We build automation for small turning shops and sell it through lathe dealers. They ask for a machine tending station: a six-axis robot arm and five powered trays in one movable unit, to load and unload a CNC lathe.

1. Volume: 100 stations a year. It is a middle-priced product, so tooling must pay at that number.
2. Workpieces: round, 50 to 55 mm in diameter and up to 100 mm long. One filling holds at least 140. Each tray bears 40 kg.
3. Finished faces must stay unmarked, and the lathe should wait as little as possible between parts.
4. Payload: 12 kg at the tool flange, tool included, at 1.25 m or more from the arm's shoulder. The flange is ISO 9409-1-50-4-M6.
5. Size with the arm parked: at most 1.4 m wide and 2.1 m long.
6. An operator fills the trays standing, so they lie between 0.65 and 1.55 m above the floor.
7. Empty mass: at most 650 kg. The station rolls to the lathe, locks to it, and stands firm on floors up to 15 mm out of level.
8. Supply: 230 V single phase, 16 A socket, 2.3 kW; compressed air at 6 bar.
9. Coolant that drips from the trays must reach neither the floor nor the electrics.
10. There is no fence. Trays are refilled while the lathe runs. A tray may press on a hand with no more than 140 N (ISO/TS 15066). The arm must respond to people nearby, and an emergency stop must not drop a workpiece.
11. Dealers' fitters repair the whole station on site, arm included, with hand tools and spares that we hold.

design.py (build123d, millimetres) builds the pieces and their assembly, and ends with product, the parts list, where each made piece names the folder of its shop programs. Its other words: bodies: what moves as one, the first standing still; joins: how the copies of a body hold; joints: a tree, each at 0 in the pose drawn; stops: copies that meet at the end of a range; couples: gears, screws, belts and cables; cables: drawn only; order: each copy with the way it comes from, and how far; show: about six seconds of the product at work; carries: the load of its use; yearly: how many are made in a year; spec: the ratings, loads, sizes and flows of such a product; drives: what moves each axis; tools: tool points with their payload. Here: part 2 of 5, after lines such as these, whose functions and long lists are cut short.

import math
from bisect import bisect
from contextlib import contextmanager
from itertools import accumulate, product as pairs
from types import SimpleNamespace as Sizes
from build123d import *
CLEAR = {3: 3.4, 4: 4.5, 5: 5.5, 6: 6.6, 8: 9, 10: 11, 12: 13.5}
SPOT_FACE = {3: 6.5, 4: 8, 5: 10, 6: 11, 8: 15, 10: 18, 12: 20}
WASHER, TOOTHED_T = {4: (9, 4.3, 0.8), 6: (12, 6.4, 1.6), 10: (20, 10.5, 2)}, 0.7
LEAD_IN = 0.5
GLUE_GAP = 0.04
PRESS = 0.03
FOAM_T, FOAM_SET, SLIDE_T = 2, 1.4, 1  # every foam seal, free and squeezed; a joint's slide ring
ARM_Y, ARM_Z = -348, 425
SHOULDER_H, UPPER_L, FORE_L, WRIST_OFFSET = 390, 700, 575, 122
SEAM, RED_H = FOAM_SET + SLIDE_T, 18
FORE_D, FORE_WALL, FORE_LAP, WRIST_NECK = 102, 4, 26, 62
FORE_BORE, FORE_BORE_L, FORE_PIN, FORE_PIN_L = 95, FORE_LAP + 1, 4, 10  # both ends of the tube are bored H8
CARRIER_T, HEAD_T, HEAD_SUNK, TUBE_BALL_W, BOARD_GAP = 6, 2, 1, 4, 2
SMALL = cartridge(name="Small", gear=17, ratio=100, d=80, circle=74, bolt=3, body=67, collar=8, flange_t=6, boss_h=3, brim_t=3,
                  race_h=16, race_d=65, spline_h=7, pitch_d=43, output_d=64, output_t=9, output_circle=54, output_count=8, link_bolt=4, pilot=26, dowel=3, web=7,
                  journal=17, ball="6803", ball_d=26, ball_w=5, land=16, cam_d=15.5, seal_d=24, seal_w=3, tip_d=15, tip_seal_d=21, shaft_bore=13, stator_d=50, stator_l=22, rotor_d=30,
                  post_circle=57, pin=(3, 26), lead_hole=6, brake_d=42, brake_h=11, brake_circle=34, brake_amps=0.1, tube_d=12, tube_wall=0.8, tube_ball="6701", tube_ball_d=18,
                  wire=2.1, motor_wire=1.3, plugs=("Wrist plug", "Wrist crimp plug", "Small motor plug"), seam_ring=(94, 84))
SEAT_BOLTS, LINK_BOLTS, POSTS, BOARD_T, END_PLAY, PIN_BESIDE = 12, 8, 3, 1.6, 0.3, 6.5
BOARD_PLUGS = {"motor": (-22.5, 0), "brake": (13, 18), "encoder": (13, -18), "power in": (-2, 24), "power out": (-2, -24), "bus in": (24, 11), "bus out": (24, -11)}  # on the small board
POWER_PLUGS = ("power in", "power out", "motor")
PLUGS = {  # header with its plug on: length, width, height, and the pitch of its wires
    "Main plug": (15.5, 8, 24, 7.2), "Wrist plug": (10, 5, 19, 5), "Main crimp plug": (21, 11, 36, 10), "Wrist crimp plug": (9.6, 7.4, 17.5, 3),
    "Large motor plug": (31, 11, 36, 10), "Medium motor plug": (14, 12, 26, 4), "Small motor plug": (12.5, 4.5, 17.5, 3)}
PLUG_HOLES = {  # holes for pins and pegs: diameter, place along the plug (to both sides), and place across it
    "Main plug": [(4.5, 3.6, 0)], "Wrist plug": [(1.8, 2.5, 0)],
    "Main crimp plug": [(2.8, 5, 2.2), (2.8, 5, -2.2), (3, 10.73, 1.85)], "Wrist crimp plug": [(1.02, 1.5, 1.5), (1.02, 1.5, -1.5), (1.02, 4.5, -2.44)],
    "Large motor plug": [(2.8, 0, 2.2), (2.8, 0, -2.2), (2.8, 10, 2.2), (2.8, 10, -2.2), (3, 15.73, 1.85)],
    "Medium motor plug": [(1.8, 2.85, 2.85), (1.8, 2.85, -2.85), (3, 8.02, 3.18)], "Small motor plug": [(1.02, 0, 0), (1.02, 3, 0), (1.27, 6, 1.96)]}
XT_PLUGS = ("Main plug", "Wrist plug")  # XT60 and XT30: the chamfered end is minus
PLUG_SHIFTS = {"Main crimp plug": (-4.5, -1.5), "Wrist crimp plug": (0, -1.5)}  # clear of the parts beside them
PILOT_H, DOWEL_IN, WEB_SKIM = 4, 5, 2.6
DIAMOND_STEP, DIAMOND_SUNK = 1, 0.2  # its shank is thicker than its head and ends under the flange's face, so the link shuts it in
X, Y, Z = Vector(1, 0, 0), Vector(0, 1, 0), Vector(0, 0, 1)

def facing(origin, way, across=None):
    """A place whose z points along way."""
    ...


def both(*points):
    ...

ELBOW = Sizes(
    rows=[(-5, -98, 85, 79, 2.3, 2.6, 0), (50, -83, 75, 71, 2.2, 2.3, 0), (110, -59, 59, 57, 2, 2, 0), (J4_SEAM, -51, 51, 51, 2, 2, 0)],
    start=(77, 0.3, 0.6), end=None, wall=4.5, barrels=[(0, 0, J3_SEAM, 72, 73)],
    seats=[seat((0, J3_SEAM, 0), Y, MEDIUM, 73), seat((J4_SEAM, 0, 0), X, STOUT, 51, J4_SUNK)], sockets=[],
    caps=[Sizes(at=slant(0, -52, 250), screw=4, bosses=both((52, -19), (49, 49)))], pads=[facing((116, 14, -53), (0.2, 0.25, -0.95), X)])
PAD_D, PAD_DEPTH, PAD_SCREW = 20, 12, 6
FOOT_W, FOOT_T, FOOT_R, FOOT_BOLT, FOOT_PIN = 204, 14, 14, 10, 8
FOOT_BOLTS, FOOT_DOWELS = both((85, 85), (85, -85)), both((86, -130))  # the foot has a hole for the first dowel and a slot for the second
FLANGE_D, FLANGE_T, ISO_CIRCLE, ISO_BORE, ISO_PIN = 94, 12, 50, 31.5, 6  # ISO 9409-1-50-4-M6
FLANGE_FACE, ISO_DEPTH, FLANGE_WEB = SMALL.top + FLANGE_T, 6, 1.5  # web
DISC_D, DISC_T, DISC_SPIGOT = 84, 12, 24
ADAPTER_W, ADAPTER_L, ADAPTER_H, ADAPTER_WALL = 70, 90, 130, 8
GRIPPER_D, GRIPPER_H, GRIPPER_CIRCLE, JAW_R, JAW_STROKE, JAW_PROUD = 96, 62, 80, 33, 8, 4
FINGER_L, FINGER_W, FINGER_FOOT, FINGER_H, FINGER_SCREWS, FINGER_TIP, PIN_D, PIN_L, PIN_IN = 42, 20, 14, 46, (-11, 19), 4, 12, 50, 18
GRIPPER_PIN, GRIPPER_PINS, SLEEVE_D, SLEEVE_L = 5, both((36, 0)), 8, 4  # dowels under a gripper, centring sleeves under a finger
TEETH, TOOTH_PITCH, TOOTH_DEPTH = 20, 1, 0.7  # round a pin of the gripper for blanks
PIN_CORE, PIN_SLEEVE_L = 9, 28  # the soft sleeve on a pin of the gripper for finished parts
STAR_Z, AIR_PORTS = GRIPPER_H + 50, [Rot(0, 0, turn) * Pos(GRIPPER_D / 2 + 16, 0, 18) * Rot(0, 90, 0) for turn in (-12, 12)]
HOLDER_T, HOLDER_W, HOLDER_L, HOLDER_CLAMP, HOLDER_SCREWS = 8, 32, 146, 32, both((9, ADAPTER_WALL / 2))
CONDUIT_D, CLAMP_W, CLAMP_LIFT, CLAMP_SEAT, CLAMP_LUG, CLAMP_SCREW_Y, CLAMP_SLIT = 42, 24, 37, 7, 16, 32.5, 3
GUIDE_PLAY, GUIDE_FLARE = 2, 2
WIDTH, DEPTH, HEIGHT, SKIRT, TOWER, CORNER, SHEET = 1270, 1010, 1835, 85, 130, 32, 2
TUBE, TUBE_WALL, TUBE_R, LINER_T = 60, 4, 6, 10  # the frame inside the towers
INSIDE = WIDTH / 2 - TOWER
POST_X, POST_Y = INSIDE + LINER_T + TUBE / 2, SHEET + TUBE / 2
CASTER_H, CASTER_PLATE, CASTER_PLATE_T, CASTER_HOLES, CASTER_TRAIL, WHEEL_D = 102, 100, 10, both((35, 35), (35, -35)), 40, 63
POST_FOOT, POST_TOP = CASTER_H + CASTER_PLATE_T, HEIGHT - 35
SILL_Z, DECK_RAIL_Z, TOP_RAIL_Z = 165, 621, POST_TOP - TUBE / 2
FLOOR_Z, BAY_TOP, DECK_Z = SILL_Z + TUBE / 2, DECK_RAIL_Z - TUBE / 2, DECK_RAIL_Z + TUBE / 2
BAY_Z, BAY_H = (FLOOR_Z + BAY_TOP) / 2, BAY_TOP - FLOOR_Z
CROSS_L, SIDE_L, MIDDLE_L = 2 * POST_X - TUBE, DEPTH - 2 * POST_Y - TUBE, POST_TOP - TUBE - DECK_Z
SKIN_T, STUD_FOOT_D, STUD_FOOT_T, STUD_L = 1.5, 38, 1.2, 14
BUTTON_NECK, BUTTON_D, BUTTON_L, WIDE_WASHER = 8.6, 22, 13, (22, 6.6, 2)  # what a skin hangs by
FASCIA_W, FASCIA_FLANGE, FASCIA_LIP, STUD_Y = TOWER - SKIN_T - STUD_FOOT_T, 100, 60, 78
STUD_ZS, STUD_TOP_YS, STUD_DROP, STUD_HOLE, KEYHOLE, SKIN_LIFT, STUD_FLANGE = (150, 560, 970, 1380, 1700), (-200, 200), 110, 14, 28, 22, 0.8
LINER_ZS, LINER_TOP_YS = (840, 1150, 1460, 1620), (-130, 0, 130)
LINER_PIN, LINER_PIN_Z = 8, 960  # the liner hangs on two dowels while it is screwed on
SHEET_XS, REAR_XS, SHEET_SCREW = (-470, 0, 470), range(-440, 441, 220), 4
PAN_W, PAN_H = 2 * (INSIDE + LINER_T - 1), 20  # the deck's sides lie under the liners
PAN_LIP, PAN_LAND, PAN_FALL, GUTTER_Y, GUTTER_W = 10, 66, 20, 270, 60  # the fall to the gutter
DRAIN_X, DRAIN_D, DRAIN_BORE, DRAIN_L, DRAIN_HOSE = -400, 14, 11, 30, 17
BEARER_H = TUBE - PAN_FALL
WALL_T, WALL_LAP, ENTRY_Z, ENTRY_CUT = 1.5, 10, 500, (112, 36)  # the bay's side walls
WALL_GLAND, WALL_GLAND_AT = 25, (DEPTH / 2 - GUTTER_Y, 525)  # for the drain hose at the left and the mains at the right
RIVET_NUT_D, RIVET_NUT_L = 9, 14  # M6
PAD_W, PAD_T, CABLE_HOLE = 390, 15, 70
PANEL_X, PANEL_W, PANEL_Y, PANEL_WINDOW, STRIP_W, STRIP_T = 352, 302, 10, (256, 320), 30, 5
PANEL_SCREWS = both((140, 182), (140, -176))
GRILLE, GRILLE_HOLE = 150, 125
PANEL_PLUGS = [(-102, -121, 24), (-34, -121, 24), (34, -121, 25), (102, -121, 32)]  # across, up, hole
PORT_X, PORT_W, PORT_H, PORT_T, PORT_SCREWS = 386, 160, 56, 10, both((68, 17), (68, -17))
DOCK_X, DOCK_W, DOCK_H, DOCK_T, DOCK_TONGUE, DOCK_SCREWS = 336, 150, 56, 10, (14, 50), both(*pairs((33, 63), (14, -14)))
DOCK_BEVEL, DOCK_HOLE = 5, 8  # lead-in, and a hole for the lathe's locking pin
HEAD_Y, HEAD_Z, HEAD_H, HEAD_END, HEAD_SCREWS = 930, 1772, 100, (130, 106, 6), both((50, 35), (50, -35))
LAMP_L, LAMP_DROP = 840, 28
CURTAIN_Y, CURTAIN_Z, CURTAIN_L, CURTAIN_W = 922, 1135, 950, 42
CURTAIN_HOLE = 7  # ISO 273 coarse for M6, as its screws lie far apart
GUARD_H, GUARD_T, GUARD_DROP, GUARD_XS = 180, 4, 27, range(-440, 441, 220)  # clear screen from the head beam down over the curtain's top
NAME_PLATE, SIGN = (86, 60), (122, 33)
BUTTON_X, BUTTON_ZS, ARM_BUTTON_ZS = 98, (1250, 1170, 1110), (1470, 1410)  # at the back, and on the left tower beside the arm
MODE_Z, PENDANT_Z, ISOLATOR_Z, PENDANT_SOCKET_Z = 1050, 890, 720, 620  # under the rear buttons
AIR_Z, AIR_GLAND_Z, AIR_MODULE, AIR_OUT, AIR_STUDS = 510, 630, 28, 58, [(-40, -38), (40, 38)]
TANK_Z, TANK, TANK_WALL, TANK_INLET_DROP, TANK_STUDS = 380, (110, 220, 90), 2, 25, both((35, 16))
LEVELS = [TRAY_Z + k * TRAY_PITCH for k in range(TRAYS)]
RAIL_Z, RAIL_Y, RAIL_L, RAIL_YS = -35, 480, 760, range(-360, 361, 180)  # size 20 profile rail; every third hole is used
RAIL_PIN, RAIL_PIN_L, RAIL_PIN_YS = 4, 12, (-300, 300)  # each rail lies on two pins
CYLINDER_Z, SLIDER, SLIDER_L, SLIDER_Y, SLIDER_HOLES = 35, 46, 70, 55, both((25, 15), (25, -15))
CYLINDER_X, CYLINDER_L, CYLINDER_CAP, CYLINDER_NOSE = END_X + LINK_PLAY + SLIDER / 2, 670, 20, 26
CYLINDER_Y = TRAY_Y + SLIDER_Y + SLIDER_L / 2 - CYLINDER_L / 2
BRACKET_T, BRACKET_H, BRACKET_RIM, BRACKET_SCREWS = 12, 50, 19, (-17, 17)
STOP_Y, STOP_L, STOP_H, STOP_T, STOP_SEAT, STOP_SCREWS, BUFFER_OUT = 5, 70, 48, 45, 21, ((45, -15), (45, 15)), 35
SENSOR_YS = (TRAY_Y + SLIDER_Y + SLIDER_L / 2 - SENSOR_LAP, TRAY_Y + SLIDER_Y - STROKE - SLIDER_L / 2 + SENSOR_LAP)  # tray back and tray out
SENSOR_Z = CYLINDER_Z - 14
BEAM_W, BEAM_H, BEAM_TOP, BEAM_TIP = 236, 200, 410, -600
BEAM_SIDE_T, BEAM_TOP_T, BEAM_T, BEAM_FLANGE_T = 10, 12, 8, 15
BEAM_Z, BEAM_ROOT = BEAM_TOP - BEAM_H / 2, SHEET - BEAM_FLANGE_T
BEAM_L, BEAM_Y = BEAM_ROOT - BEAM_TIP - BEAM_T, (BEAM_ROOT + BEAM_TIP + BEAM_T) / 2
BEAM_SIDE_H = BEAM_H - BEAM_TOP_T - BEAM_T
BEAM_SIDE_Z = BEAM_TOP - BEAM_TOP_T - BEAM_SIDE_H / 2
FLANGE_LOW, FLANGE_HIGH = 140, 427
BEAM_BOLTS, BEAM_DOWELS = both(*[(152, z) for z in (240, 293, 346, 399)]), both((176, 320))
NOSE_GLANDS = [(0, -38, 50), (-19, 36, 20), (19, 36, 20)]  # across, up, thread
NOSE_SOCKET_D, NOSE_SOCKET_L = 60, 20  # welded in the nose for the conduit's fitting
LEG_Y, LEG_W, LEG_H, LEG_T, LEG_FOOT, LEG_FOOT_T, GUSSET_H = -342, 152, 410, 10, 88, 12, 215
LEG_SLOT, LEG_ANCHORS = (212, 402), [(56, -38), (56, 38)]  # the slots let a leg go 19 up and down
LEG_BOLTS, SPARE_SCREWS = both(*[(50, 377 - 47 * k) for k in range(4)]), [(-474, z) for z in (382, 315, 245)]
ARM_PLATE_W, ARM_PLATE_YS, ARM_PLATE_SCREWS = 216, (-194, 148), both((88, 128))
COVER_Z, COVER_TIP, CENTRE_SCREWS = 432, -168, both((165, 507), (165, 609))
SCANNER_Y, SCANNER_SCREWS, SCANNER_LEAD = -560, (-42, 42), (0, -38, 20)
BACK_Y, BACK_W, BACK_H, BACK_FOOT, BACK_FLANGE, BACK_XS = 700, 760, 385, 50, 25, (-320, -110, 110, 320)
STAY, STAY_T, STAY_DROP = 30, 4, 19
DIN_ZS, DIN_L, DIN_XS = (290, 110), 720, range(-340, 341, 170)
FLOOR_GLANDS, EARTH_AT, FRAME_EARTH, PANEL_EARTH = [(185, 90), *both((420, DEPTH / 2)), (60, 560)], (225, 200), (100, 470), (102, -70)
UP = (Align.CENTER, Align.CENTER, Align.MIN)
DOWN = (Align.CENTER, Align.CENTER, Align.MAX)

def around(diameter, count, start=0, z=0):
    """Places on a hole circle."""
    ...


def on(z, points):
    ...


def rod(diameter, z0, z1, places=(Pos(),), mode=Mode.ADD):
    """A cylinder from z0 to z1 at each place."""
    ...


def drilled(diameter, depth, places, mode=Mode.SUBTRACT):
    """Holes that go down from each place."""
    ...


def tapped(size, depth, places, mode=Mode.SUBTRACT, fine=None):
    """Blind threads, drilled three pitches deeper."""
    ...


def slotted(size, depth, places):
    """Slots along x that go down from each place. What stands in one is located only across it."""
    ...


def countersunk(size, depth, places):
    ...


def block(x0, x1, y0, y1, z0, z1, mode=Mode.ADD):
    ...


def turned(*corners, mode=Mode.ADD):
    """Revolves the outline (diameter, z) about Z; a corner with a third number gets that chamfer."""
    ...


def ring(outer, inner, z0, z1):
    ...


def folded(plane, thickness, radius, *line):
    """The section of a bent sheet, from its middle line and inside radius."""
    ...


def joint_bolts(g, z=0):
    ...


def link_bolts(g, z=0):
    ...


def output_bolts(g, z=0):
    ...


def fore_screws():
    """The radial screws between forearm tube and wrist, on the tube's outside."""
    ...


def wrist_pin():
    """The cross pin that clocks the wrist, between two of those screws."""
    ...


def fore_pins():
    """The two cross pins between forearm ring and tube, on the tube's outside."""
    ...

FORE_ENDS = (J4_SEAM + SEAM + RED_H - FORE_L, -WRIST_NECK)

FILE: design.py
def make_forearm_tube():
    """Faced and bored at both ends, for the spigots of the ring and the wrist."""
    start, end = FORE_ENDS
    with BuildPart() as bore:
        turned((0, 0), (FORE_BORE + 2 * LEAD_IN, 0), (FORE_BORE, -LEAD_IN), (FORE_BORE, -FORE_BORE_L), (0, -FORE_BORE_L))
    with BuildPart() as part:
        with BuildSketch(Plane.YZ.offset(start)):
            Circle(FORE_D / 2)
            Circle(FORE_D / 2 - FORE_WALL, mode=Mode.SUBTRACT)
        extrude(amount=end - start)
        add([facing((x, 0, 0), way, Y) * bore.part for x, way in ((start, -X), (end, X))], mode=Mode.SUBTRACT)
        countersunk(4, FORE_WALL + 1, fore_screws())
        drilled(FORE_PIN, FORE_WALL + 1, [wrist_pin(), *[Pos(-FORE_L, 0, 0) * ELBOW.seats[1].at * pin for pin in fore_pins()]])
    return part.part


def make_seam_ring(g):
    """Closed-cell foam, bonded on both faces: it is the slide ring's spring, and nothing rubs on it."""
    return ring(*g.seam_ring, 0, FOAM_T)


def make_slide_ring(g):
    """Seals the gap between two links; it runs on the machined mouth of the next."""
    return ring(*g.seam_ring, 0, SLIDE_T)


# ================================================================ Joint cartridges
def make_motor_housing(g):
    """Its boss centres the reducer on the rotor's bearing, with 0.01 of play."""
    ball_top, seal_floor, pilot, boss = g.floor + g.ball_w, g.nose - g.seal_w, g.body - 0.05, g.pitch_d - 4.01
    with BuildPart() as part:
        turned((g.stator_d + GLUE_GAP, g.tail, LEAD_IN), (pilot, g.tail, 1), (pilot, 0), (g.d, 0, LEAD_IN), (g.d, g.flange_t), (boss, g.flange_t),
               (boss, g.nose, LEAD_IN), (g.seal_d, g.nose, LEAD_IN), (g.seal_d, seal_floor), (g.seal_d - 2, seal_floor), (g.seal_d - 2, ball_top),
               (g.ball_seat, ball_top), (g.ball_seat, g.floor, LEAD_IN), (g.stator_d - 4, g.floor), (g.stator_d - 4, g.stator_top), (g.stator_d + GLUE_GAP, g.stator_top))
        drilled(CLEAR[g.bolt], g.flange_t, joint_bolts(g, g.flange_t))
        tapped(3, 7, [p * Rot(180, 0, 0) for p in around(g.post_circle, POSTS, 0, g.tail)])
    return part.part


def make_rotor_shaft(g):
    """Hollow; wave generator and brake hub are pressed on its stubs, the rotor is bonded against the collar. The rear shoulder stands clear, and takes up the stack's tolerance.
    Its tip runs in a seal in the output flange, so no grease gets into the bore. It steps down from the front bearing to the tip, so nothing is pressed over a seal's track."""
    stub, cam, journal, seat_d = g.stub + PRESS, g.cam_d + PRESS, g.journal + 0.01, g.journal + 2.5
    collar, rear = g.stator_top - 2, g.rear_ball + g.ball_w + END_PLAY
    with BuildPart() as part:
        turned((g.shaft_bore, g.shaft_end), (stub, g.shaft_end, 0.3), (stub, g.back - 2), (journal, g.back - 2, 0.2), (journal, rear), (seat_d, rear, 0.3), (seat_d, collar),
               (seat_d + 3, collar), (seat_d + 3, g.floor - 1), (seat_d, g.floor - 1), (seat_d, g.floor), (journal, g.floor), (journal, g.journal_end), (g.land, g.land_start),
               (g.land, g.cam, (g.land - g.cam_d) / 5), (cam, g.cam), (cam, g.cam_end), (g.tip_d, g.cam + g.cam_h), (g.tip_d, g.shaft_tip, 0.4), (g.shaft_bore, g.shaft_tip))
    return part.part


def lead_way(g, z=0):
    """Where the motor's leads leave the rear plate."""
    return Rot(0, 0, 180) * Pos(g.stator_d / 2 - 2.5, 0, z)


def carrier_pins(g, z=0):
    """Two dowels beside the spacers keep the encoder carrier on the rear plate's axis."""
    return [post * Pos(-0.6, side * PIN_BESIDE, 0) for post, side in zip(around(g.post_circle, POSTS, 0, z)[1:], (1, -1))]


def make_rear_plate(g):
    face = g.tail + g.spigot
    with BuildPart() as part:
        turned((g.ball_d - 3, g.back), (g.body - 1, g.back, LEAD_IN), (g.body - 1, g.tail), (g.stator_d, g.tail), (g.stator_d, face, LEAD_IN),
               (g.ball_seat, face, LEAD_IN), (g.ball_seat, g.rear_ball), (g.ball_d - 3, g.rear_ball))
        drilled(CLEAR[3], g.plate_t, around(g.post_circle, POSTS, 0, g.tail))
        drilled(g.pin[0], g.plate_t, carrier_pins(g, g.tail))
        drilled(3, face - g.back, around(g.brake_circle, 3, 0, face))
        drilled(g.lead_hole + 1, face - g.back, [lead_way(g, face)])
    return part.part


def make_lead_bush(g):
    return ring(g.lead_hole + 1 + PRESS, g.lead_hole, g.back, g.tail)


def make_output_flange(g):
    spigot = g.pitch_d + 0.15
    with BuildPart() as part:
        turned((g.tip_seal_d, g.lid, 0.3), (spigot, g.lid, 0.3), (spigot, g.spline_top), (g.output_d, g.spline_top, LEAD_IN), (g.output_d, g.top, LEAD_IN),
               (g.pilot - 0.04, g.top), (g.pilot - 0.04, g.top + PILOT_H, LEAD_IN), (g.tube_d - 1, g.top + PILOT_H, LEAD_IN),
               (g.tube_d - 1, g.top), (g.tube_d + GLUE_GAP, g.top), (g.tube_d + GLUE_GAP, g.lid + g.seal_w, LEAD_IN), (g.tip_seal_d, g.lid + g.seal_w))
        drilled(CLEAR[g.bolt], g.output_t, output_bolts(g, g.top))
        drilled(SPOT_FACE[g.bolt], g.bolt + 1, output_bolts(g, g.top))
        drilled(g.link_bolt, g.output_t, link_bolts(g, g.top))
        drilled(g.dowel + DIAMOND_STEP, DOWEL_IN + 1, [Pos(g.dowel_r, 0, g.top)])
    return part.part


def make_mouth_bush(g):
    """Keeps the twisting wires off the metal where they leave the joint."""
    return ring(g.tube_d - 1 + PRESS, g.mouth_d, g.top, g.top + PILOT_H + 2)


def make_cable_tube(g):
    """Of tube that is sold ground to h6. Turns with the output, keeps the cables off the motor shaft and carries the output encoder. Its bond in the flange cures with the far end in its bearing."""
    return ring(g.tube_d, g.tube_d - 2 * g.tube_wall, g.tube_end, g.top)


def make_encoder_carrier(g):
    """Holds the cable tube's bearing and the read head on one axis; z = 0 is its face toward the board."""
    with BuildPart() as part:
        with BuildSketch():
            Circle(g.tube_ball_d / 2 + 4)
            with PolarLocations(g.post_circle / 4, POSTS):
                SlotCenterToCenter(g.post_circle / 2, 7)
            for post, pin in zip(around(g.post_circle, POSTS)[1:], carrier_pins(g)):
                SlotCenterPoint((post.position + pin.position) / 2, pin.position, 8)
        extrude(amount=CARRIER_T)
        drilled(g.head_d + GLUE_GAP, HEAD_SUNK, [Pos(0, 0, CARRIER_T)])
        drilled(g.tube_ball_d - 0.01, HEAD_SUNK + TUBE_BALL_W, [Pos(0, 0, CARRIER_T)])
        drilled(g.tube_ball_d - 2, CARRIER_T, [Pos(0, 0, CARRIER_T)])
        drilled(CLEAR[3], CARRIER_T, around(g.post_circle, POSTS, 0, CARRIER_T))
        drilled(g.pin[0], CARRIER_T, carrier_pins(g, CARRIER_T))
    return part.part


def board_notches(g):
    """Where the leads of motor, brake and encoder come round the board's edge."""
    return around(g.board_d, POSTS, 60)


def on_board(g, x, y):
    """The three boards share one layout, spread out with their size."""
    return round(x * g.board_d / SMALL.board_d, 2), round(y * g.board_d / SMALL.board_d, 2)


def plug_at(g, name):
    """A plug's place in the board's plane; the motor's stands across the others."""
    shift = PLUG_SHIFTS.get(dict(zip(POWER_PLUGS, g.plugs)).get(name), (0, 0))
    return Pos(*on_board(g, *BOARD_PLUGS[name])) * Pos(*shift) * Rot(0, 0, 90 * (name == "motor"))


def make_drive_board(g):
    with BuildPart() as part:
        with BuildSketch():
            Circle(g.board_d / 2)
            Circle(g.tube_d / 2 + 1, mode=Mode.SUBTRACT)
            with Locations(*around(g.post_circle, POSTS)):
                Circle(1.6, mode=Mode.SUBTRACT)
            with Locations(*board_notches(g)):
                Circle(g.lead_hole, mode=Mode.SUBTRACT)
            for piece, name in zip(g.plugs, POWER_PLUGS):
                for d, u, v in PLUG_HOLES[piece]:
                    with Locations(*[plug_at(g, name) * Pos(along, v) for along in {u, -u}]):
                        Circle(d / 2, mode=Mode.SUBTRACT)
        extrude(amount=BOARD_T)
    return part.part


def make_plug(name):
    """A keyed header with its plug on; its pins in the board are left off"""
    length, width, height, _ = PLUGS[name]
    with BuildPart() as part:
        with BuildSketch() as outline:
            Rectangle(length, width)
            chamfer(outline.vertices().group_by(Axis.X)[-1 if name in XT_PLUGS else 0], width / 4)
        extrude(amount=height)
        with BuildSketch(Plane.XY.offset(0.55 * height)):
            Rectangle(length, width)
            Rectangle(length - 0.8, width - 0.8, mode=Mode.SUBTRACT)
        extrude(amount=0.4, mode=Mode.SUBTRACT)
    return part.part


def make_flexspline(g):
    with BuildPart() as part:
        turned((g.pitch_d - 4, g.flange_t), (g.d, g.flange_t), (g.d, g.race), (g.pitch_d, g.race), (g.pitch_d, g.spline_top - 2), (g.pitch_d - 2, g.spline_top - 2),
               (g.pitch_d - 2, g.race), (g.pitch_d - 4, g.race))
        drilled(CLEAR[g.bolt], g.brim_t, joint_bolts(g, g.race))
    return part.part


def roller_track(g, diameter):
    middle = g.race + g.race_h / 2
    return [(diameter, middle - g.race_h / 8), (diameter + g.race_h / 5, middle), (diameter, middle + g.race_h / 8)]


def make_bearing_outer(g):
    with BuildPart() as part:
        turned((g.d, g.race + g.race_h, LEAD_IN), (g.d, g.race), (g.race_d, g.race), *roller_track(g, g.race_d), (g.race_d, g.race + g.race_h))
        drilled(CLEAR[g.bolt], g.race_h, joint_bolts(g, g.race + g.race_h))
    return part.part


def make_bearing_inner(g):
    race = g.race_d - 0.1
    with BuildPart() as part:
        turned((g.pitch_d + 3, g.spline), (g.pitch_d + 3, g.race + 1), (race, g.race + 1), *roller_track(g, race), (race, g.spline))
        drilled(g.bolt, 2.5 * g.bolt + 2, output_bolts(g, g.spline))
    return part.part


def make_circular_spline(g):
    with BuildPart() as part:
        turned((g.pitch_d + 0.2, g.spline), (g.output_d, g.spline), (g.output_d, g.spline_top, LEAD_IN), (g.pitch_d + 0.2, g.spline_top))
        drilled(CLEAR[g.bolt], g.spline_h, output_bolts(g, g.spline_top))
    return part.part


def make_wave_generator(g):
    return ring(g.pitch_d - 2.1, g.cam_d, g.cam, g.cam + g.cam_h)


def make_stator(g):
    return ring(g.stator_d, g.rotor_d + 1, g.stator_top - g.stator_l, g.stator_top)


def make_rotor(g):
    return ring(g.rotor_d, g.journal + 2.5 + GLUE_GAP, g.stator_top - g.stator_l + 2, g.stator_top - 2)


def make_ball_outer(bore, outer, width):
    return ring(outer, bore + 0.32 * (outer - bore) + 0.1, 0, width)


def make_ball_inner(bore, outer, width):
    return ring(bore + 0.32 * (outer - bore), bore, 0, width)


def make_lip_seal(bore, outer, width):
    """Its open side, at +z, faces the grease."""
    with BuildPart() as part:
        turned((bore, 0), (outer, 0), (outer, width), (outer - 2, width), (outer - 2, 1), (bore + 1.5, 1), (bore + 1.5, width - 1), (bore, width - 1))
    return part.part


def make_brake(g):
    """Coil body, armature and pressure plate round the friction disc."""
    inner, disc = g.stub + 5, g.brake_circle - 6
    with BuildPart() as part:
        turned((inner, g.back), (g.brake_d, g.back), (g.brake_d, g.brake_back, LEAD_IN), (inner, g.brake_back), (inner, g.back - 5.1), (disc + 1, g.back - 5.1), (disc + 1, g.back - 1.9), (inner, g.back - 1.9))
        rod(6, g.brake_back, g.back - 7, around(g.brake_circle, 3), Mode.SUBTRACT)
        rod(CLEAR[3], g.brake_back, g.back, around(g.brake_circle, 3), Mode.SUBTRACT)
    return part.part


def make_brake_disc(g):
    with BuildPart() as part:
        turned((g.stub, g.back - 2), (g.brake_circle - 6, g.back - 2), (g.brake_circle - 6, g.back - 5), (g.stub + 4, g.back - 5), (g.stub + 4, g.brake_back - 0.5), (g.stub, g.brake_back - 0.5))
    return part.part


def make_motor_encoder_ring(g):
    return ring(g.journal + 12, g.stub + PRESS + GLUE_GAP, g.shaft_end, g.shaft_end + g.ring_t)


def make_output_encoder_ring(g):
    return ring(g.tube_d + 7, g.tube_d + GLUE_GAP, g.shaft_end - 0.5 - HEAD_T, g.shaft_end - 0.5)


def make_read_head(g):
    """Reads the motor's ring across its face and the output's ring across its bore."""
    return ring(g.head_d, g.tube_d + 8, g.head - HEAD_T, g.head)


def make_spacer(g):
    """Hexagon spacer M3, male and female; it also holds the rear plate."""
    with BuildPart() as part:
        with BuildSketch():
            RegularPolygon(2.5, 6, major_radius=False, rotation=30)
        extrude(amount=g.back - g.carrier)
        rod(3, -10, 0)
        drilled(3, 8, [Pos(0, 0, g.back - g.carrier)])
    return part.part


# ================================================================ Tool and conduit
def iso_bolts(z):
    return around(ISO_CIRCLE, 4, 45, z)


def iso_pin(z):
    return [Pos(-ISO_CIRCLE / 2, 0, z)]


def make_tool_flange():
    """A cup over the gear of J6. Its face is ISO 9409-1-50-4-M6; the web behind its bore keeps coolant and chips out of the hollow joint."""
    g, floor = SMALL, FLANGE_FACE - ISO_DEPTH
    with BuildPart() as part:
        turned((g.d + 4, SEAM, LEAD_IN), (FLANGE_D, SEAM, LEAD_IN), (FLANGE_D, FLANGE_FACE, 3), (ISO_BORE, FLANGE_FACE, LEAD_IN), (ISO_BORE, floor), (0, floor),
               (0, floor - FLANGE_WEB), (g.pilot, floor - FLANGE_WEB), (g.pilot, g.top, LEAD_IN), (g.d + 4, g.top))
        drilled(CLEAR[g.link_bolt], FLANGE_T, link_bolts(g, FLANGE_FACE))
        drilled(SPOT_FACE[g.link_bolt], 5, link_bolts(g, FLANGE_FACE))
        drilled(6, FLANGE_T, iso_bolts(FLANGE_FACE) + iso_pin(FLANGE_FACE))
        drilled(g.dowel, FLANGE_T, [Pos(g.dowel_r, 0, FLANGE_FACE)])
    return part.part


def make_tool_disc():
    with BuildPart() as part:
        turned((16, -5), (ISO_BORE - 0.03, -5, LEAD_IN), (ISO_BORE - 0.03, 0), (DISC_D, 0, LEAD_IN), (DISC_D, DISC_T, LEAD_IN),
               (DISC_SPIGOT - 0.03, DISC_T), (DISC_SPIGOT - 0.03, DISC_T + 5, LEAD_IN), (16, DISC_T + 5))
        drilled(CLEAR[6], DISC_T, iso_bolts(DISC_T))
        slotted(ISO_PIN, DISC_T, iso_pin(DISC_T))
    return part.part


GRIPPER_FACES = [facing((0, side * ADAPTER_W / 2, ADAPTER_H / 2), Y * side, X) for side in (1, -1)]
GRIPPER_SEATS = list(zip(GRIPPER_FACES, (GRIPPER_PINS, GRIPPER_PINS[::-1])))  # each face, with its hole and its slot
HOLDER_FACE = facing((ADAPTER_L / 2, 0, 0), X, Y)


def make_gripper_adapter():
    """A length of rectangular tube; the holes in its far wall let the driver through. The flange's pin and each gripper's second dowel lie in slots."""
    with BuildPart() as part:
        with BuildSketch(Plane.YZ):
            with Locations((0, ADAPTER_H / 2)):
                Rectangle(ADAPTER_W, ADAPTER_H)
                Rectangle(ADAPTER_W - 2 * ADAPTER_WALL, ADAPTER_H - 2 * ADAPTER_WALL, mode=Mode.SUBTRACT)
        extrude(amount=ADAPTER_L / 2, both=True)
        drilled(CLEAR[6], ADAPTER_WALL, iso_bolts(ADAPTER_WALL))
        slotted(ISO_PIN, ADAPTER_WALL, iso_pin(ADAPTER_WALL))
        drilled(DISC_SPIGOT, ADAPTER_WALL, [Pos(0, 0, ADAPTER_WALL)])
        drilled(12, ADAPTER_WALL, iso_bolts(ADAPTER_H))
        tapped(4, 10, [HOLDER_FACE * p for p in on(0, HOLDER_SCREWS)])
        for face, (hole, slot) in GRIPPER_SEATS:
            drilled(6, ADAPTER_WALL, [face * p for p in around(GRIPPER_CIRCLE, 3, 90)])
            drilled(GRIPPER_PIN, ADAPTER_WALL, [face * Pos(hole)])
            slotted(GRIPPER_PIN, ADAPTER_WALL, [face * Pos(slot)])
    return part.part


JAW_WAYS = [Rot(0, 0, 30 + 120 * k) for k in range(3)]


def make_gripper():
    """Three-jaw centric gripper with T-slots, air fittings, jaw switches and a pusher star. The star gives way on a spring, and is drawn rigid"""
    with BuildPart() as part:
        turned((0, 0), (GRIPPER_D, 0, 1), (GRIPPER_D, GRIPPER_H, 1.5), (0, GRIPPER_H))
        with Locations(*[way * Pos(JAW_R, 0, GRIPPER_H) for way in JAW_WAYS]):
            Box(50, 14.1, 14.05, align=DOWN, mode=Mode.SUBTRACT)
        with Locations(*[way * Pos(JAW_R, 0, GRIPPER_H - 7.95) for way in JAW_WAYS]):
            Box(50, 20.1, 6.1, align=DOWN, mode=Mode.SUBTRACT)
        rod(14, GRIPPER_H, STAR_Z)
        with Locations(*[way * Rot(0, 0, 60) * Pos(14, 0, STAR_Z) for way in JAW_WAYS]):
            Box(40, 16, 4, align=UP)
        rod(11, -20, 0, AIR_PORTS)
        with Locations(*[way * Rot(0, 0, 32) * Pos(GRIPPER_D / 2 + 3, 0, GRIPPER_H - 2) for way in JAW_WAYS]):
            Box(12, 14, 24, align=DOWN)
        drilled(CLEAR[6], GRIPPER_H, around(GRIPPER_CIRCLE, 3, 90, GRIPPER_H))
        drilled(SPOT_FACE[6], GRIPPER_H - 22, around(GRIPPER_CIRCLE, 3, 90, GRIPPER_H))
        drilled(GRIPPER_PIN, 6, on(6, GRIPPER_PINS))
    return part.part


def make_jaw():
    """z = 0 is the face that takes the finger."""
    with BuildPart() as part:
        block(-17, 25, -7, 7, -JAW_PROUD - 14, 0)
        block(-17, 25, -10, 10, -JAW_PROUD - 14, -JAW_PROUD - 8)
        drilled(5, 12, on(0, [(x, 0) for x in FINGER_SCREWS]))
        drilled(SLEEVE_D, SLEEVE_L / 2, on(0, [(x, 0) for x in FINGER_SCREWS]))
    return part.part

def make_finger():
    with BuildPart() as part:
        block(FINGER_TIP - FINGER_L / 2, FINGER_TIP + FINGER_L / 2, -FINGER_W / 2, FINGER_W / 2, 0, FINGER_FOOT)
        block(FINGER_TIP - FINGER_W / 2, FINGER_TIP + FINGER_W / 2, -FINGER_W / 2, FINGER_W / 2, 0, FINGER_H)
        drilled(CLEAR[5], FINGER_FOOT, on(FINGER_FOOT, [(x, 0) for x in FINGER_SCREWS]))
        rod(SLEEVE_D, 0, SLEEVE_L / 2 + 0.3, on(0, [(x, 0) for x in FINGER_SCREWS]), Mode.SUBTRACT)
        drilled(PIN_D - 0.02, PIN_IN, [Pos(FINGER_TIP, 0, FINGER_H)])
        drilled(PIN_D - 0.3, PIN_IN + 0.6, [Pos(FINGER_TIP, 0, FINGER_H)])
    return part.part


def make_centring_sleeve():
    with BuildPart() as part:
        turned((CLEAR[5], 0), (SLEEVE_D - 0.01, 0, 0.3), (SLEEVE_D - 0.01, SLEEVE_L, 0.3), (CLEAR[5], SLEEVE_L))
    return part.part


def tooth_gaps():
    return [PIN_L - 2 - k * TOOTH_PITCH for k in range(TEETH)]


def make_finger_pin():
    """Hardened; its teeth bite a wet blank, so that it doesn't hang on friction alone."""
    half = TOOTH_DEPTH * math.tan(math.radians(30))
    teeth = [corner for z in tooth_gaps()[::-1] for corner in ((PIN_D, z - half), (PIN_D - 2 * TOOTH_DEPTH, z), (PIN_D, z + half))]
    with BuildPart() as part:
        turned((0, 0), (PIN_D, 0, LEAD_IN), *teeth, (PIN_D, PIN_L, 1), (0, PIN_L))
    return part.part


def make_soft_pin():
    """Takes the finished part by its turned face, through a bonded rubber sleeve that leaves no mark."""
    core, shoulder = PIN_CORE - GLUE_GAP, PIN_L - PIN_SLEEVE_L
    with BuildPart() as part:
        turned((0, 0), (PIN_D, 0, LEAD_IN), (PIN_D, shoulder), (core, shoulder), (core, PIN_L, LEAD_IN), (0, PIN_L))
    return part.part


def make_pin_sleeve():
    return ring(PIN_D, PIN_CORE, PIN_L - PIN_SLEEVE_L, PIN_L)


def make_conduit_holder():
    """Carries the conduit's end; the air tubes are tied to its slot."""
    with BuildPart() as part:
        with BuildSketch():
            with Locations((0, (HOLDER_L - HOLDER_W / 2 - 2) / 2)):
                RectangleRounded(HOLDER_W, HOLDER_L - HOLDER_W / 2 + 2, 2)
            with Locations((0, HOLDER_L - 40)):
                SlotOverall(80, HOLDER_W, rotation=90)
                SlotOverall(66, HOLDER_W - 14, rotation=90, mode=Mode.SUBTRACT)
        extrude(amount=HOLDER_T)
        drilled(CLEAR[4], HOLDER_T, on(HOLDER_T, HOLDER_SCREWS))
        drilled(PAD_SCREW, HOLDER_T, [Pos(0, HOLDER_CLAMP, HOLDER_T)])
    return part.part


def conduit_eye(bore):
    """The conduit runs along x. The hole in the crown lets the driver through."""
    with BuildPart() as part:
        with BuildSketch(Plane.YZ):
            with Locations((0, CLAMP_LIFT)):
                Circle(CONDUIT_D / 2 + 6)
                RectangleRounded(CONDUIT_D + 34, CLAMP_LUG, 1)
        extrude(amount=CLAMP_W / 2, both=True)
        rod(PAD_D - 1, 0, CLAMP_LIFT)
        add(Pos(0, 0, CLAMP_LIFT) * Rot(0, 90, 0) * bore, mode=Mode.SUBTRACT)
        rod(WASHER[PAD_SCREW][0] + 1, CLAMP_SEAT, 2 * CLAMP_LIFT, mode=Mode.SUBTRACT)
        rod(CLEAR[PAD_SCREW], 0, CLAMP_SEAT, mode=Mode.SUBTRACT)
    return part.part


def make_conduit_clamp():
    """Holds the conduit's end at the tool; a screw draws the slit shut on it."""
    with BuildPart() as part:
        add(conduit_eye(Solid.make_cylinder(CONDUIT_D / 2 + 0.1, 2 * CLAMP_W, Plane.XY.offset(-CLAMP_W))))
        block(-CLAMP_W, CLAMP_W, 0, CONDUIT_D, CLAMP_LIFT - CLAMP_SLIT / 2, CLAMP_LIFT + CLAMP_SLIT / 2, Mode.SUBTRACT)
        drilled(CLEAR[4], CLAMP_LUG, [Pos(0, CLAMP_SCREW_Y, CLAMP_LIFT + CLAMP_LUG / 2)])
    return part.part


def make_conduit_guide():
    """The conduit slides through it, so every joint can draw on the loops at the base and the wrist."""
    waist, half = CONDUIT_D / 2 + GUIDE_PLAY / 2, CLAMP_W / 2
    with BuildPart() as bore:
        with BuildSketch(Plane.XZ):
            with BuildLine():
                ThreePointArc((waist + GUIDE_FLARE, -half), (waist, 0), (waist + GUIDE_FLARE, half))
                Polyline((waist + GUIDE_FLARE, half), (0, half), (0, -half), (waist + GUIDE_FLARE, -half))
            make_face()
        revolve(axis=Axis.Z)
    with BuildPart() as part:
        add(conduit_eye(bore.part))
    return part.part


def make_cable_tie(diameter, apart):
    """Round a link and the conduit, which lies at -y."""
    with BuildPart() as part:
        for grow, mode in ((1.5, Mode.ADD), (0, Mode.SUBTRACT)):
            big, small = diameter / 2 + grow, CONDUIT_D / 2 + 2 + grow
            sine = (big - small) / apart
            cosine = math.sqrt(1 - sine * sine)
            with BuildSketch():
                with BuildLine():
                    ThreePointArc((-big * cosine, -big * sine), (0, big), (big * cosine, -big * sine))
                    ThreePointArc((-small * cosine, -apart - small * sine), (0, -apart - small), (small * cosine, -apart - small * sine))
                    for side in (1, -1):
                        Line((side * big * cosine, -big * sine), (side * small * cosine, -apart - small * sine))
                make_face()
            extrude(amount=5, mode=mode)
        block(diameter / 2 + 0.5, diameter / 2 + 7, -4, 4, -1, 6)
    return part.part


# ================================================================ Frame of the magazine
def tube(length, holes=(), height=TUBE):
    """Square tube along X about its middle. holes: (diameter, x, way the wall faces, offset across)."""
    with BuildPart() as part:
        with BuildSketch(Plane.YZ):
            RectangleRounded(TUBE, height, TUBE_R)
            RectangleRounded(TUBE - 2 * TUBE_WALL, height - 2 * TUBE_WALL, TUBE_R - TUBE_WALL, mode=Mode.SUBTRACT)
        extrude(amount=length / 2, both=True)
        for diameter, x, way, across in holes:
            wall = (x, across, way.Z * height / 2) if way.Z else (x, way.Y * TUBE / 2, across)
            drilled(diameter, TUBE_WALL, [facing(wall, way)])
    return part.part


def plate(width, height, thickness, holes=(), radius=2, at=(0, 0)):
    """A flat rectangle with its middle at at. holes: (diameter, points)."""
    with BuildPart() as part:
        with BuildSketch():
            with Locations(at):
                RectangleRounded(width, height, radius)
            for diameter, points in holes:
                with Locations(*points):
                    Circle(diameter / 2, mode=Mode.SUBTRACT)
        extrude(amount=thickness)
    return part.part


def make_post():
    """Like all that locate the liners, its holes are made after welding, through one template."""
    middle = (POST_TOP + POST_FOOT) / 2
    return tube(POST_TOP - POST_FOOT, [(RIVET_NUT_D, z - middle, Z, 0) for z in LINER_ZS] + [(LINER_PIN, LINER_PIN_Z - middle, Z, 0)])


def make_middle_post():
    return tube(MIDDLE_L, [(RIVET_NUT_D, z - DECK_Z - MIDDLE_L / 2, Z, 0) for z in LINER_ZS])


def make_side_rail():
    """Its hole is a vent for welding."""
    return tube(SIDE_L, [(RIVET_NUT_D, 0, Z, 0)])


def make_side_sill():
    """A scanner is screwed under it."""
    return tube(SIDE_L, [(RIVET_NUT_D, 0, Z, 0)] + [(5, x, Y, 0) for x in SCANNER_SCREWS])


def make_deck_bearer():
    """Lower than the rails, for the deck's gutter lies on it."""
    return tube(SIDE_L, [(RIVET_NUT_D, 0, Z, 0)], BEARER_H)


def make_top_rail():
    return tube(SIDE_L, [(RIVET_NUT_D, y, Z, 0) for y in LINER_TOP_YS])


DECK_RAIL_NUTS = [(PORT_X + u, DECK_RAIL_Z + v) for u, v in PORT_SCREWS] + [(x, z) for x, z in CENTRE_SCREWS if z > BAY_TOP]
SILL_NUTS = [(DOCK_X + u, SILL_Z + v) for u, v in DOCK_SCREWS]


def make_deck_rail():
    return tube(CROSS_L, [(SHEET_SCREW, x, Z, 0) for x in SHEET_XS] + [(RIVET_NUT_D, x, -Y, z - DECK_RAIL_Z) for x, z in DECK_RAIL_NUTS])


def make_sill():
    return tube(CROSS_L, [(RIVET_NUT_D, x, -Y, z - SILL_Z) for x, z in SILL_NUTS])


def make_rear_rail():
    """One drilling serves both; a scanner is screwed under the lower one."""
    return tube(CROSS_L, [(SHEET_SCREW, x, Z, 0) for x in SHEET_XS] + [(SHEET_SCREW, x, Y, 0) for x in REAR_XS] + [(5, x, -Z, 0) for x in SCANNER_SCREWS])


def make_beam_pad():
    low = lambda points: [(x, z - BAY_Z) for x, z in points if z < BAY_TOP]
    return plate(PAD_W, BAY_H, PAD_T, [(12, low(BEAM_BOLTS)), (10, low(BEAM_DOWELS)), (6, low(CENTRE_SCREWS)), (CABLE_HOLE, low([(0, BEAM_Z)]))])


def windowed(solid, window):
    with BuildPart() as part:
        add(solid)
        with BuildSketch():
            RectangleRounded(*window, 6)
        extrude(amount=STRIP_T, mode=Mode.SUBTRACT)
    return part.part


def make_panel_frame():
    """Fills the bay's front from the pad to a post, and is the face that a panel seals on."""
    inner, outer = PAD_W / 2, INSIDE + LINER_T
    return windowed(plate(outer - inner, BAY_H, STRIP_T, [(5, PANEL_SCREWS)], 1, ((inner + outer) / 2 - PANEL_X, 0)), PANEL_WINDOW)


def make_panel_gasket():
    return windowed(plate(PANEL_W, BAY_H - 6, FOAM_T, [(CLEAR[5], PANEL_SCREWS)]), PANEL_WINDOW)


def make_panel_strip():
    """Beside a rear post; the rear panel seals on it and on the rails."""
    return plate(STRIP_W, BAY_H, STRIP_T, [(SHEET_SCREW, [(STRIP_W / 2 - 8, 0)])], 1)


def make_bay_wall():
    """Closes the bay toward a tower; it laps on posts and rails."""
    with BuildPart() as part:
        with BuildSketch():
            with Locations((0, BAY_Z)):
                Rectangle(SIDE_L - 1, BAY_H + 2 * WALL_LAP)
                Rectangle(SIDE_L + 2 * WALL_LAP, BAY_H - 1)
            with Locations((0, ENTRY_Z)):
                Rectangle(*ENTRY_CUT, mode=Mode.SUBTRACT)
            with Locations(WALL_GLAND_AT):
                Circle(WALL_GLAND / 2 + 0.2, mode=Mode.SUBTRACT)
        extrude(amount=WALL_T)
    return part.part


def make_stay():
    """Angle across the bay, for the back plate's top; its corner lies on the x axis."""
    with BuildPart() as part:
        with BuildSketch(Plane.YZ):
            Polygon((0, 0), (STAY, 0), (STAY, STAY_T), (STAY_T, STAY_T), (STAY_T, STAY), (0, STAY), align=None)
        extrude(amount=INSIDE + LINER_T - WALL_T, both=True)
        drilled(5, STAY_T, [facing((x, 0, STAY_DROP), -Y) for x in BACK_XS])
    return part.part


def make_caster_plate():
    return plate(CASTER_PLATE, CASTER_PLATE, CASTER_PLATE_T, [(8, CASTER_HOLES)], 6)


def keyholes(points, way, seat=0):
    """A button passes the eye, and the throat leads its neck down into a slot that is wide enough for the welded frame's tolerance. A slot whose end is raised by seat bears the skin."""
    throat = Vector(SKIN_LIFT, 0) + Vector(0, KEYHOLE / 2).rotate(Axis.Z, 25)
    for at in points:
        with BuildSketch(Plane(facing(at, way))) as hole:
            with Locations(((SKIN_LIFT + seat) / 2, 0)):
                SlotCenterToCenter(SKIN_LIFT - seat, STUD_HOLE)
            with Locations((SKIN_LIFT, 0)):
                Circle(KEYHOLE / 2)
            Polygon((4, -STUD_HOLE / 2), (throat.X, -throat.Y), (throat.X, throat.Y), (4, STUD_HOLE / 2), align=None)
        yield hole.sketch


def fascia(hand, buttons=(), holes=()):
    """The dark face of a tower, from the bay's edge outward; hand is 1 if outward is +x. Its flange takes the skin's studs."""
    middle, top, edge = SHEET / 2, HEIGHT - SHEET / 2, FASCIA_W - 2 * SHEET
    high = HEIGHT - CORNER - 8
    with BuildPart() as part:
        extrude(folded(Plane.YZ, SHEET, SHEET, (middle, SKIRT), (middle, HEIGHT - CORNER), (CORNER, top), (FASCIA_LIP, top)), FASCIA_W, dir=(hand, 0, 0))
        block(hand * edge, hand * FASCIA_W, -1, SHEET + 1, SKIRT, high + 3, Mode.SUBTRACT)
        block(hand * (edge - 2), hand * FASCIA_W, -1, SHEET + 1, high, high + 3, Mode.SUBTRACT)
        extrude(folded(Plane.XY.offset(SKIRT), SHEET, SHEET, (hand * (edge - 1), middle), (hand * (FASCIA_W - middle), middle), (hand * (FASCIA_W - middle), FASCIA_FLANGE)), high - SKIRT, dir=(0, 0, 1))
        for hole in keyholes([(hand * FASCIA_W, STUD_Y, z) for z in STUD_ZS], X * hand):
            extrude(hole, -SHEET, mode=Mode.SUBTRACT)
        for diameter, z in [*((22.4, z) for z in buttons), *holes]:
            drilled(diameter, SHEET, [facing((hand * BUTTON_X, 0, z), -Y)])
    return part.part


def make_right_fascia():
    return fascia(1)


def make_left_fascia():
    return fascia(-1, ARM_BUTTON_ZS)


def make_operator_fascia():
    return fascia(-1, (*BUTTON_ZS, MODE_Z, ISOLATOR_Z, PENDANT_SOCKET_Z))


def make_air_fascia():
    return fascia(1, holes=((WALL_GLAND + 0.4, AIR_GLAND_Z), (DRAIN_HOSE + 3, TANK_Z - TANK_INLET_DROP)))


def make_tower_top():
    half, edge = DEPTH / 2 - FASCIA_LIP, FASCIA_W - 2 * SHEET
    with BuildPart() as part:
        block(0, edge - 2, -half, half, -SHEET, 0)
        extrude(folded(Plane.XZ, SHEET, SHEET, (edge - 3, -SHEET / 2), (FASCIA_W - SHEET / 2, -SHEET / 2), (FASCIA_W - SHEET / 2, -STUD_DROP - 15)), DEPTH / 2 - FASCIA_FLANGE - 2, both=True)
        for side in (1, -1):
            block(0, FASCIA_W, side * (DEPTH / 2 - FASCIA_FLANGE + 1), side * half, -SHEET, 0)
        for hole in keyholes([(FASCIA_W, y, -STUD_DROP) for y in STUD_TOP_YS], X, (STUD_HOLE - BUTTON_NECK) / 2 - 0.1):
            extrude(hole, -SHEET, mode=Mode.SUBTRACT)
    return part.part


def tower_outline(low, inset=0):
    half, top = DEPTH / 2 - inset, HEIGHT - inset
    with BuildSketch() as outline:
        Polygon(*[(side * y, z) for side, row in ((1, 1), (-1, -1)) for y, z in [(half, low), (half, top - CORNER), (half - CORNER, top)][::row]], align=None)
    return outline.sketch


SKIN_STUDS = both(*[(DEPTH / 2 - STUD_Y, z) for z in STUD_ZS]) + [(y, HEIGHT - STUD_DROP) for y in STUD_TOP_YS]


def make_side_skin():
    with BuildPart() as part:
        extrude(tower_outline(SKIRT), SKIN_T)
    return part.part


def make_skin_button():
    """Screwed on a skin's stud. Its nose finds the keyhole, the bevel behind its rim draws the skin home, and its flat back spans the slot."""
    neck, nose = SHEET + 0.2, 12
    with BuildPart() as part:
        turned((6, 0), (BUTTON_NECK, 0), (BUTTON_NECK, neck), (BUTTON_D - 3, neck), (BUTTON_D, neck + 1.5), (BUTTON_D, neck + 3), (nose, BUTTON_L), (6, BUTTON_L))
    return part.part


LINER_SCREWS = [(y, z) for y in (POST_Y, DEPTH / 2, DEPTH - POST_Y) for z in LINER_ZS] + [(DEPTH / 2 + y, TOP_RAIL_Z) for y in LINER_TOP_YS]
BRACKET_YS = [CYLINDER_Y + side * (CYLINDER_L / 2 + CYLINDER_CAP + BRACKET_T / 2) for side in (-1, 1)]
PORT_YS = [CYLINDER_Y + side * (CYLINDER_L + CYLINDER_CAP) / 2 for side in (-1, 1)]
CURTAIN_SCREWS = [(CURTAIN_Y, CURTAIN_Z + side * (CURTAIN_L / 2 - 60)) for side in (-1, 1)]
CURTAIN_LEAD, LAMP_LEAD = (CURTAIN_Y, CURTAIN_Z - CURTAIN_L / 2 + 25), (HEAD_Y - TUBE / 2 - 17, HEAD_Z - 72)


def rail_pins(level):
    return [(RAIL_Y + y, level + RAIL_Z - 10 - RAIL_PIN / 2) for y in RAIL_PIN_YS]


def make_liner():
    """The bright inner wall of a tower; one drilling serves the left and the right."""
    holes = lambda points: on(LINER_T, [(y - DEPTH / 2, z) for y, z in points])
    with BuildPart() as part:
        extrude(tower_outline(DECK_Z + PAN_H + 1, SHEET + 1), LINER_T)
        with BuildSketch(Plane.XY.offset(LINER_T)):
            with Locations((DEPTH / 2 - POST_Y, LINER_PIN_Z)):
                SlotCenterToCenter(4, LINER_PIN + 0.2)
        extrude(amount=-LINER_T, mode=Mode.SUBTRACT)
        drilled(LINER_PIN + 0.1, LINER_T, holes([(POST_Y, LINER_PIN_Z)]))
        drilled(RAIL_PIN, LINER_T, holes([pin for z in LEVELS for pin in rail_pins(z)]))
        drilled(5, LINER_T, holes([(RAIL_Y + y, z + RAIL_Z) for z in LEVELS for y in RAIL_YS]))
        drilled(6, LINER_T, holes([(STOP_Y + u, z + RAIL_Z + v) for z in LEVELS for u, v in STOP_SCREWS] + [(HEAD_Y + u, HEAD_Z + v) for u, v in HEAD_SCREWS]))
        drilled(CLEAR[6], LINER_T, holes(LINER_SCREWS + [(y, z + CYLINDER_Z + v) for z in LEVELS for y in BRACKET_YS for v in BRACKET_SCREWS]))
        drilled(CURTAIN_HOLE, LINER_T, holes(CURTAIN_SCREWS))
        drilled(10, LINER_T, holes([(y, z + CYLINDER_Z) for z in LEVELS for y in PORT_YS] + [CURTAIN_LEAD, LAMP_LEAD]))
        drilled(12, LINER_T, holes([(y, z + SENSOR_Z) for z in LEVELS for y in SENSOR_YS]))
    return part.part


def make_head_beam():
    return tube(2 * (INSIDE - HEAD_END[2]), [(SHEET_SCREW, side * (LAMP_L / 2 + 10), -Y, -LAMP_DROP) for side in (1, -1)] + [(SHEET_SCREW, x, Y, -GUARD_DROP) for x in GUARD_XS], HEAD_H)


def make_head_end():
    return plate(*HEAD_END, [(CLEAR[6], HEAD_SCREWS)], 5)


def make_guard_screen():
    """Its holes are wide, for the sheet grows more than the beam."""
    return plate(2 * (INSIDE - HEAD_END[2] - 2), GUARD_H, GUARD_T, [(SHEET_SCREW + 1.2, [(x, 0) for x in GUARD_XS])], 5, (0, 18 - GUARD_H / 2))


def pan_floor(lift=0):
    """The deck's underside from land to land, as (y, z)."""
    return [(PAN_LAND, lift), (GUTTER_Y - GUTTER_W / 2, lift - PAN_FALL), (GUTTER_Y + GUTTER_W / 2, lift - PAN_FALL), (DEPTH - PAN_LAND, lift)]


def make_deck():
    """A drip pan with a rim all round: what runs off trays and liners falls to its gutter, and leaves by the drain."""
    middle = SHEET / 2
    near, far = SHEET + 1 + middle, DEPTH - SHEET - 1 - middle
    with BuildPart() as part:
        extrude(folded(Plane.YZ, SHEET, SHEET, (near, PAN_LIP), (near, middle), *pan_floor(middle), (far, middle), (far, PAN_H)), PAN_W / 2 - SHEET, both=True)
        drilled(CLEAR[SHEET_SCREW], SHEET, on(SHEET, pairs(SHEET_XS, (POST_Y, DEPTH - POST_Y))))
        drilled(DRAIN_D + 0.1, SHEET, [Pos(DRAIN_X, GUTTER_Y, SHEET - PAN_FALL)])
    return part.part


def make_deck_side():
    """Welded tight to the deck's edge."""
    near, far = SHEET + 1, DEPTH - SHEET - 1
    with BuildPart() as part:
        with BuildSketch():
            Polygon((near, 0), *pan_floor(), (far, 0), (far, PAN_H), (near, PAN_H), align=None)
        extrude(amount=SHEET)
    return part.part


def make_floor():
    low, high = SHEET + PAD_T, DEPTH - SHEET - STRIP_T
    return plate(CROSS_L - 2 * WALL_T, high - low, SHEET, [(6.4, [(x, BACK_Y - BACK_FOOT + 15) for x in BACK_XS]), (16.4, FLOOR_GLANDS)], 1, (0, (low + high) / 2))


def bay_panel(plugs=()):
    with BuildPart() as part:
        add(plate(PANEL_W, BAY_H - 6, SHEET, [(CLEAR[5], PANEL_SCREWS)] + [(hole + 0.4, [(u, v)]) for u, v, hole in plugs]))
        with BuildSketch():
            RectangleRounded(GRILLE_HOLE, GRILLE_HOLE, 2)
        extrude(amount=SHEET, mode=Mode.SUBTRACT)
    return part.part


def make_connector_panel():
    return bay_panel(PANEL_PLUGS)


def make_vent_panel():
    return bay_panel()


REAR_W, REAR_H = 2 * INSIDE - 4, BAY_H + 2 * TUBE - 16  # the rear panel
REAR_SCREWS = [(x, z - BAY_Z) for x in REAR_XS for z in (SILL_Z, DECK_RAIL_Z)] + both((INSIDE + LINER_T - STRIP_W + 8, 0))


def make_rear_panel():
    """It carries nothing, so no lead hangs on it when the bay is opened."""
    return plate(REAR_W, REAR_H, SHEET, [(CLEAR[SHEET_SCREW], REAR_SCREWS)])


def make_rear_gasket():
    return windowed(plate(REAR_W, REAR_H, FOAM_T, [(CLEAR[SHEET_SCREW], REAR_SCREWS)]), (2 * (INSIDE + LINER_T - STRIP_W), BAY_H + 2 * TUBE_R))


def make_back_plate():
    """Carries the DIN rails; its face looks along +y. It is flanged at both sides, and screwed down at its foot and its top."""
    middle, side = SHEET / 2, (BACK_W - SHEET) / 2
    with BuildPart() as part:
        extrude(folded(Plane.YZ, SHEET, SHEET, (-BACK_FOOT, middle), (-middle, middle), (-middle, BACK_H)), BACK_W / 2 - 4 * SHEET, both=True)
        extrude(folded(Plane.XY.offset(12), SHEET, SHEET, (-side, -BACK_FLANGE), (-side, -middle), (side, -middle), (side, -BACK_FLANGE)), BACK_H - STAY - 12, dir=(0, 0, 1))
        drilled(CLEAR[5], SHEET, on(SHEET, [(x, 15 - BACK_FOOT) for x in BACK_XS]) + [facing((x, 0, BAY_H - SHEET - STAY_DROP), Y) for x in BACK_XS])
        drilled(6.4, SHEET, [facing((x, 0, z), Y) for x in DIN_XS for z in DIN_ZS])
        drilled(6, SHEET, [facing((EARTH_AT[0], 0, EARTH_AT[1]), Y)])
    return part.part


def make_centre_cover():
    """Bright sheet over the pad and the beam's root; z = 0 is its shelf."""
    middle, drop, half = SHEET / 2, BEAM_TOP + 1 - COVER_Z, BEAM_W / 2
    with BuildPart() as part:
        extrude(folded(Plane.YZ, SHEET, SHEET, (middle, 12), (middle, -middle), (COVER_TIP + middle, -middle), (COVER_TIP + middle, drop)), half - 7, both=True)
        block(-PAD_W / 2, PAD_W / 2, 0, SHEET, 6, DECK_Z - 8 - COVER_Z)
        extrude(folded(Plane.XZ.offset(20), SHEET, SHEET, (middle - half, drop), (middle - half, -middle), (half - middle, -middle), (half - middle, drop)), -COVER_TIP - 27, dir=(0, -1, 0))
        drilled(CLEAR[6], SHEET, [facing((x, 0, z - COVER_Z), -Y) for x, z in CENTRE_SCREWS])
    return part.part


def make_port_plate():
    """A drilled plate that takes a regrip or blow-off fixture."""
    with BuildPart() as part:
        add(plate(PORT_W, PORT_H, PORT_T, [(CLEAR[6], PORT_SCREWS), (10, both((52, 0))), (8, both((28, 13), (28, -13))), (5, both((28, 0)) + [(0, v) for v in range(-20, 21, 10)])], 3))
    return part.part


def make_docking_bracket():
    with BuildPart() as part:
        block(-DOCK_W / 2, DOCK_W / 2, -DOCK_H / 2, DOCK_H / 2, 0, DOCK_T)
        block(-DOCK_TONGUE[0] / 2, DOCK_TONGUE[0] / 2, -DOCK_H / 2, DOCK_H / 2, 0, DOCK_T + DOCK_TONGUE[1])
        chamfer(part.edges().filter_by(Axis.Y).group_by(Axis.Z)[-1], DOCK_BEVEL)
        drilled(DOCK_HOLE, DOCK_TONGUE[0], [facing((DOCK_TONGUE[0] / 2, 0, DOCK_T + DOCK_TONGUE[1] - 20), X)])
        drilled(CLEAR[6], DOCK_T, on(DOCK_T, DOCK_SCREWS))
    return part.part


def make_name_plate():
    return plate(*NAME_PLATE, 1, radius=3)


def make_direction_sign():
    return plate(*SIGN, 1, radius=3)


# ================================================================ Beam and legs
def make_beam_flange():
    low = lambda points: [(x, z - BEAM_Z) for x, z in points]
    return plate(PAD_W, FLANGE_HIGH - FLANGE_LOW, BEAM_FLANGE_T, [(CLEAR[12], low(BEAM_BOLTS)), (10, low(BEAM_DOWELS)), (CABLE_HOLE, [(0, 0)])], 5, (0, (FLANGE_HIGH + FLANGE_LOW) / 2 - BEAM_Z))


def make_beam_side():
    return plate(BEAM_L, BEAM_SIDE_H, BEAM_SIDE_T, [(10, [(LEG_Y + u - BEAM_Y, z - BEAM_SIDE_Z) for u, z in LEG_BOLTS]), (6, [(y - BEAM_Y, z - BEAM_SIDE_Z) for y, z in SPARE_SCREWS])], 1)


def make_beam_top():
    shift = lambda points: [(x, y + ARM_Y - BEAM_Y) for x, y in points]
    return plate(BEAM_W, BEAM_L, BEAM_TOP_T, [(FOOT_BOLT, shift(FOOT_BOLTS)), (8, shift(ARM_PLATE_SCREWS))], 1)


def make_beam_bottom():
    return plate(BEAM_W, BEAM_L, BEAM_T, [(5, [(x, SCANNER_Y - BEAM_Y) for x in SCANNER_SCREWS])], 1)


def make_beam_nose():
    return plate(BEAM_W, BEAM_H, BEAM_T, [(thread if thread < 50 else NOSE_SOCKET_D + 0.2, [(u, v)]) for u, v, thread in NOSE_GLANDS], 1)


def make_leg_plate():
    with BuildPart() as part:
        with BuildSketch():
            with Locations((0, (LEG_H + LEG_FOOT_T) / 2)):
                RectangleRounded(LEG_W, LEG_H - LEG_FOOT_T, 1)
            with Locations(*both((LEG_BOLTS[0][0], sum(LEG_SLOT) / 2))):
                SlotOverall(LEG_SLOT[1] - LEG_SLOT[0], CLEAR[10], rotation=90, mode=Mode.SUBTRACT)
        extrude(amount=LEG_T)
    return part.part


def make_leg_foot():
    return plate(LEG_FOOT, LEG_W, LEG_FOOT_T, [(14, LEG_ANCHORS)], 3, (LEG_FOOT / 2, 0))


def make_gusset():
    with BuildPart() as part:
        with BuildSketch():
            Polygon((6, 0), (LEG_FOOT - LEG_T - 8, 0), (LEG_FOOT - LEG_T - 8, 10), (10, GUSSET_H), (0, GUSSET_H), (0, 6), align=None)
        extrude(amount=BEAM_T)
    return part.part


def make_arm_plate():
    low, high = ARM_PLATE_YS
    return plate(ARM_PLATE_W, high - low, ARM_Z - BEAM_TOP, [(CLEAR[FOOT_BOLT], FOOT_BOLTS), (FOOT_PIN, FOOT_DOWELS), (CLEAR[8], ARM_PLATE_SCREWS)], 8, (0, (low + high) / 2))
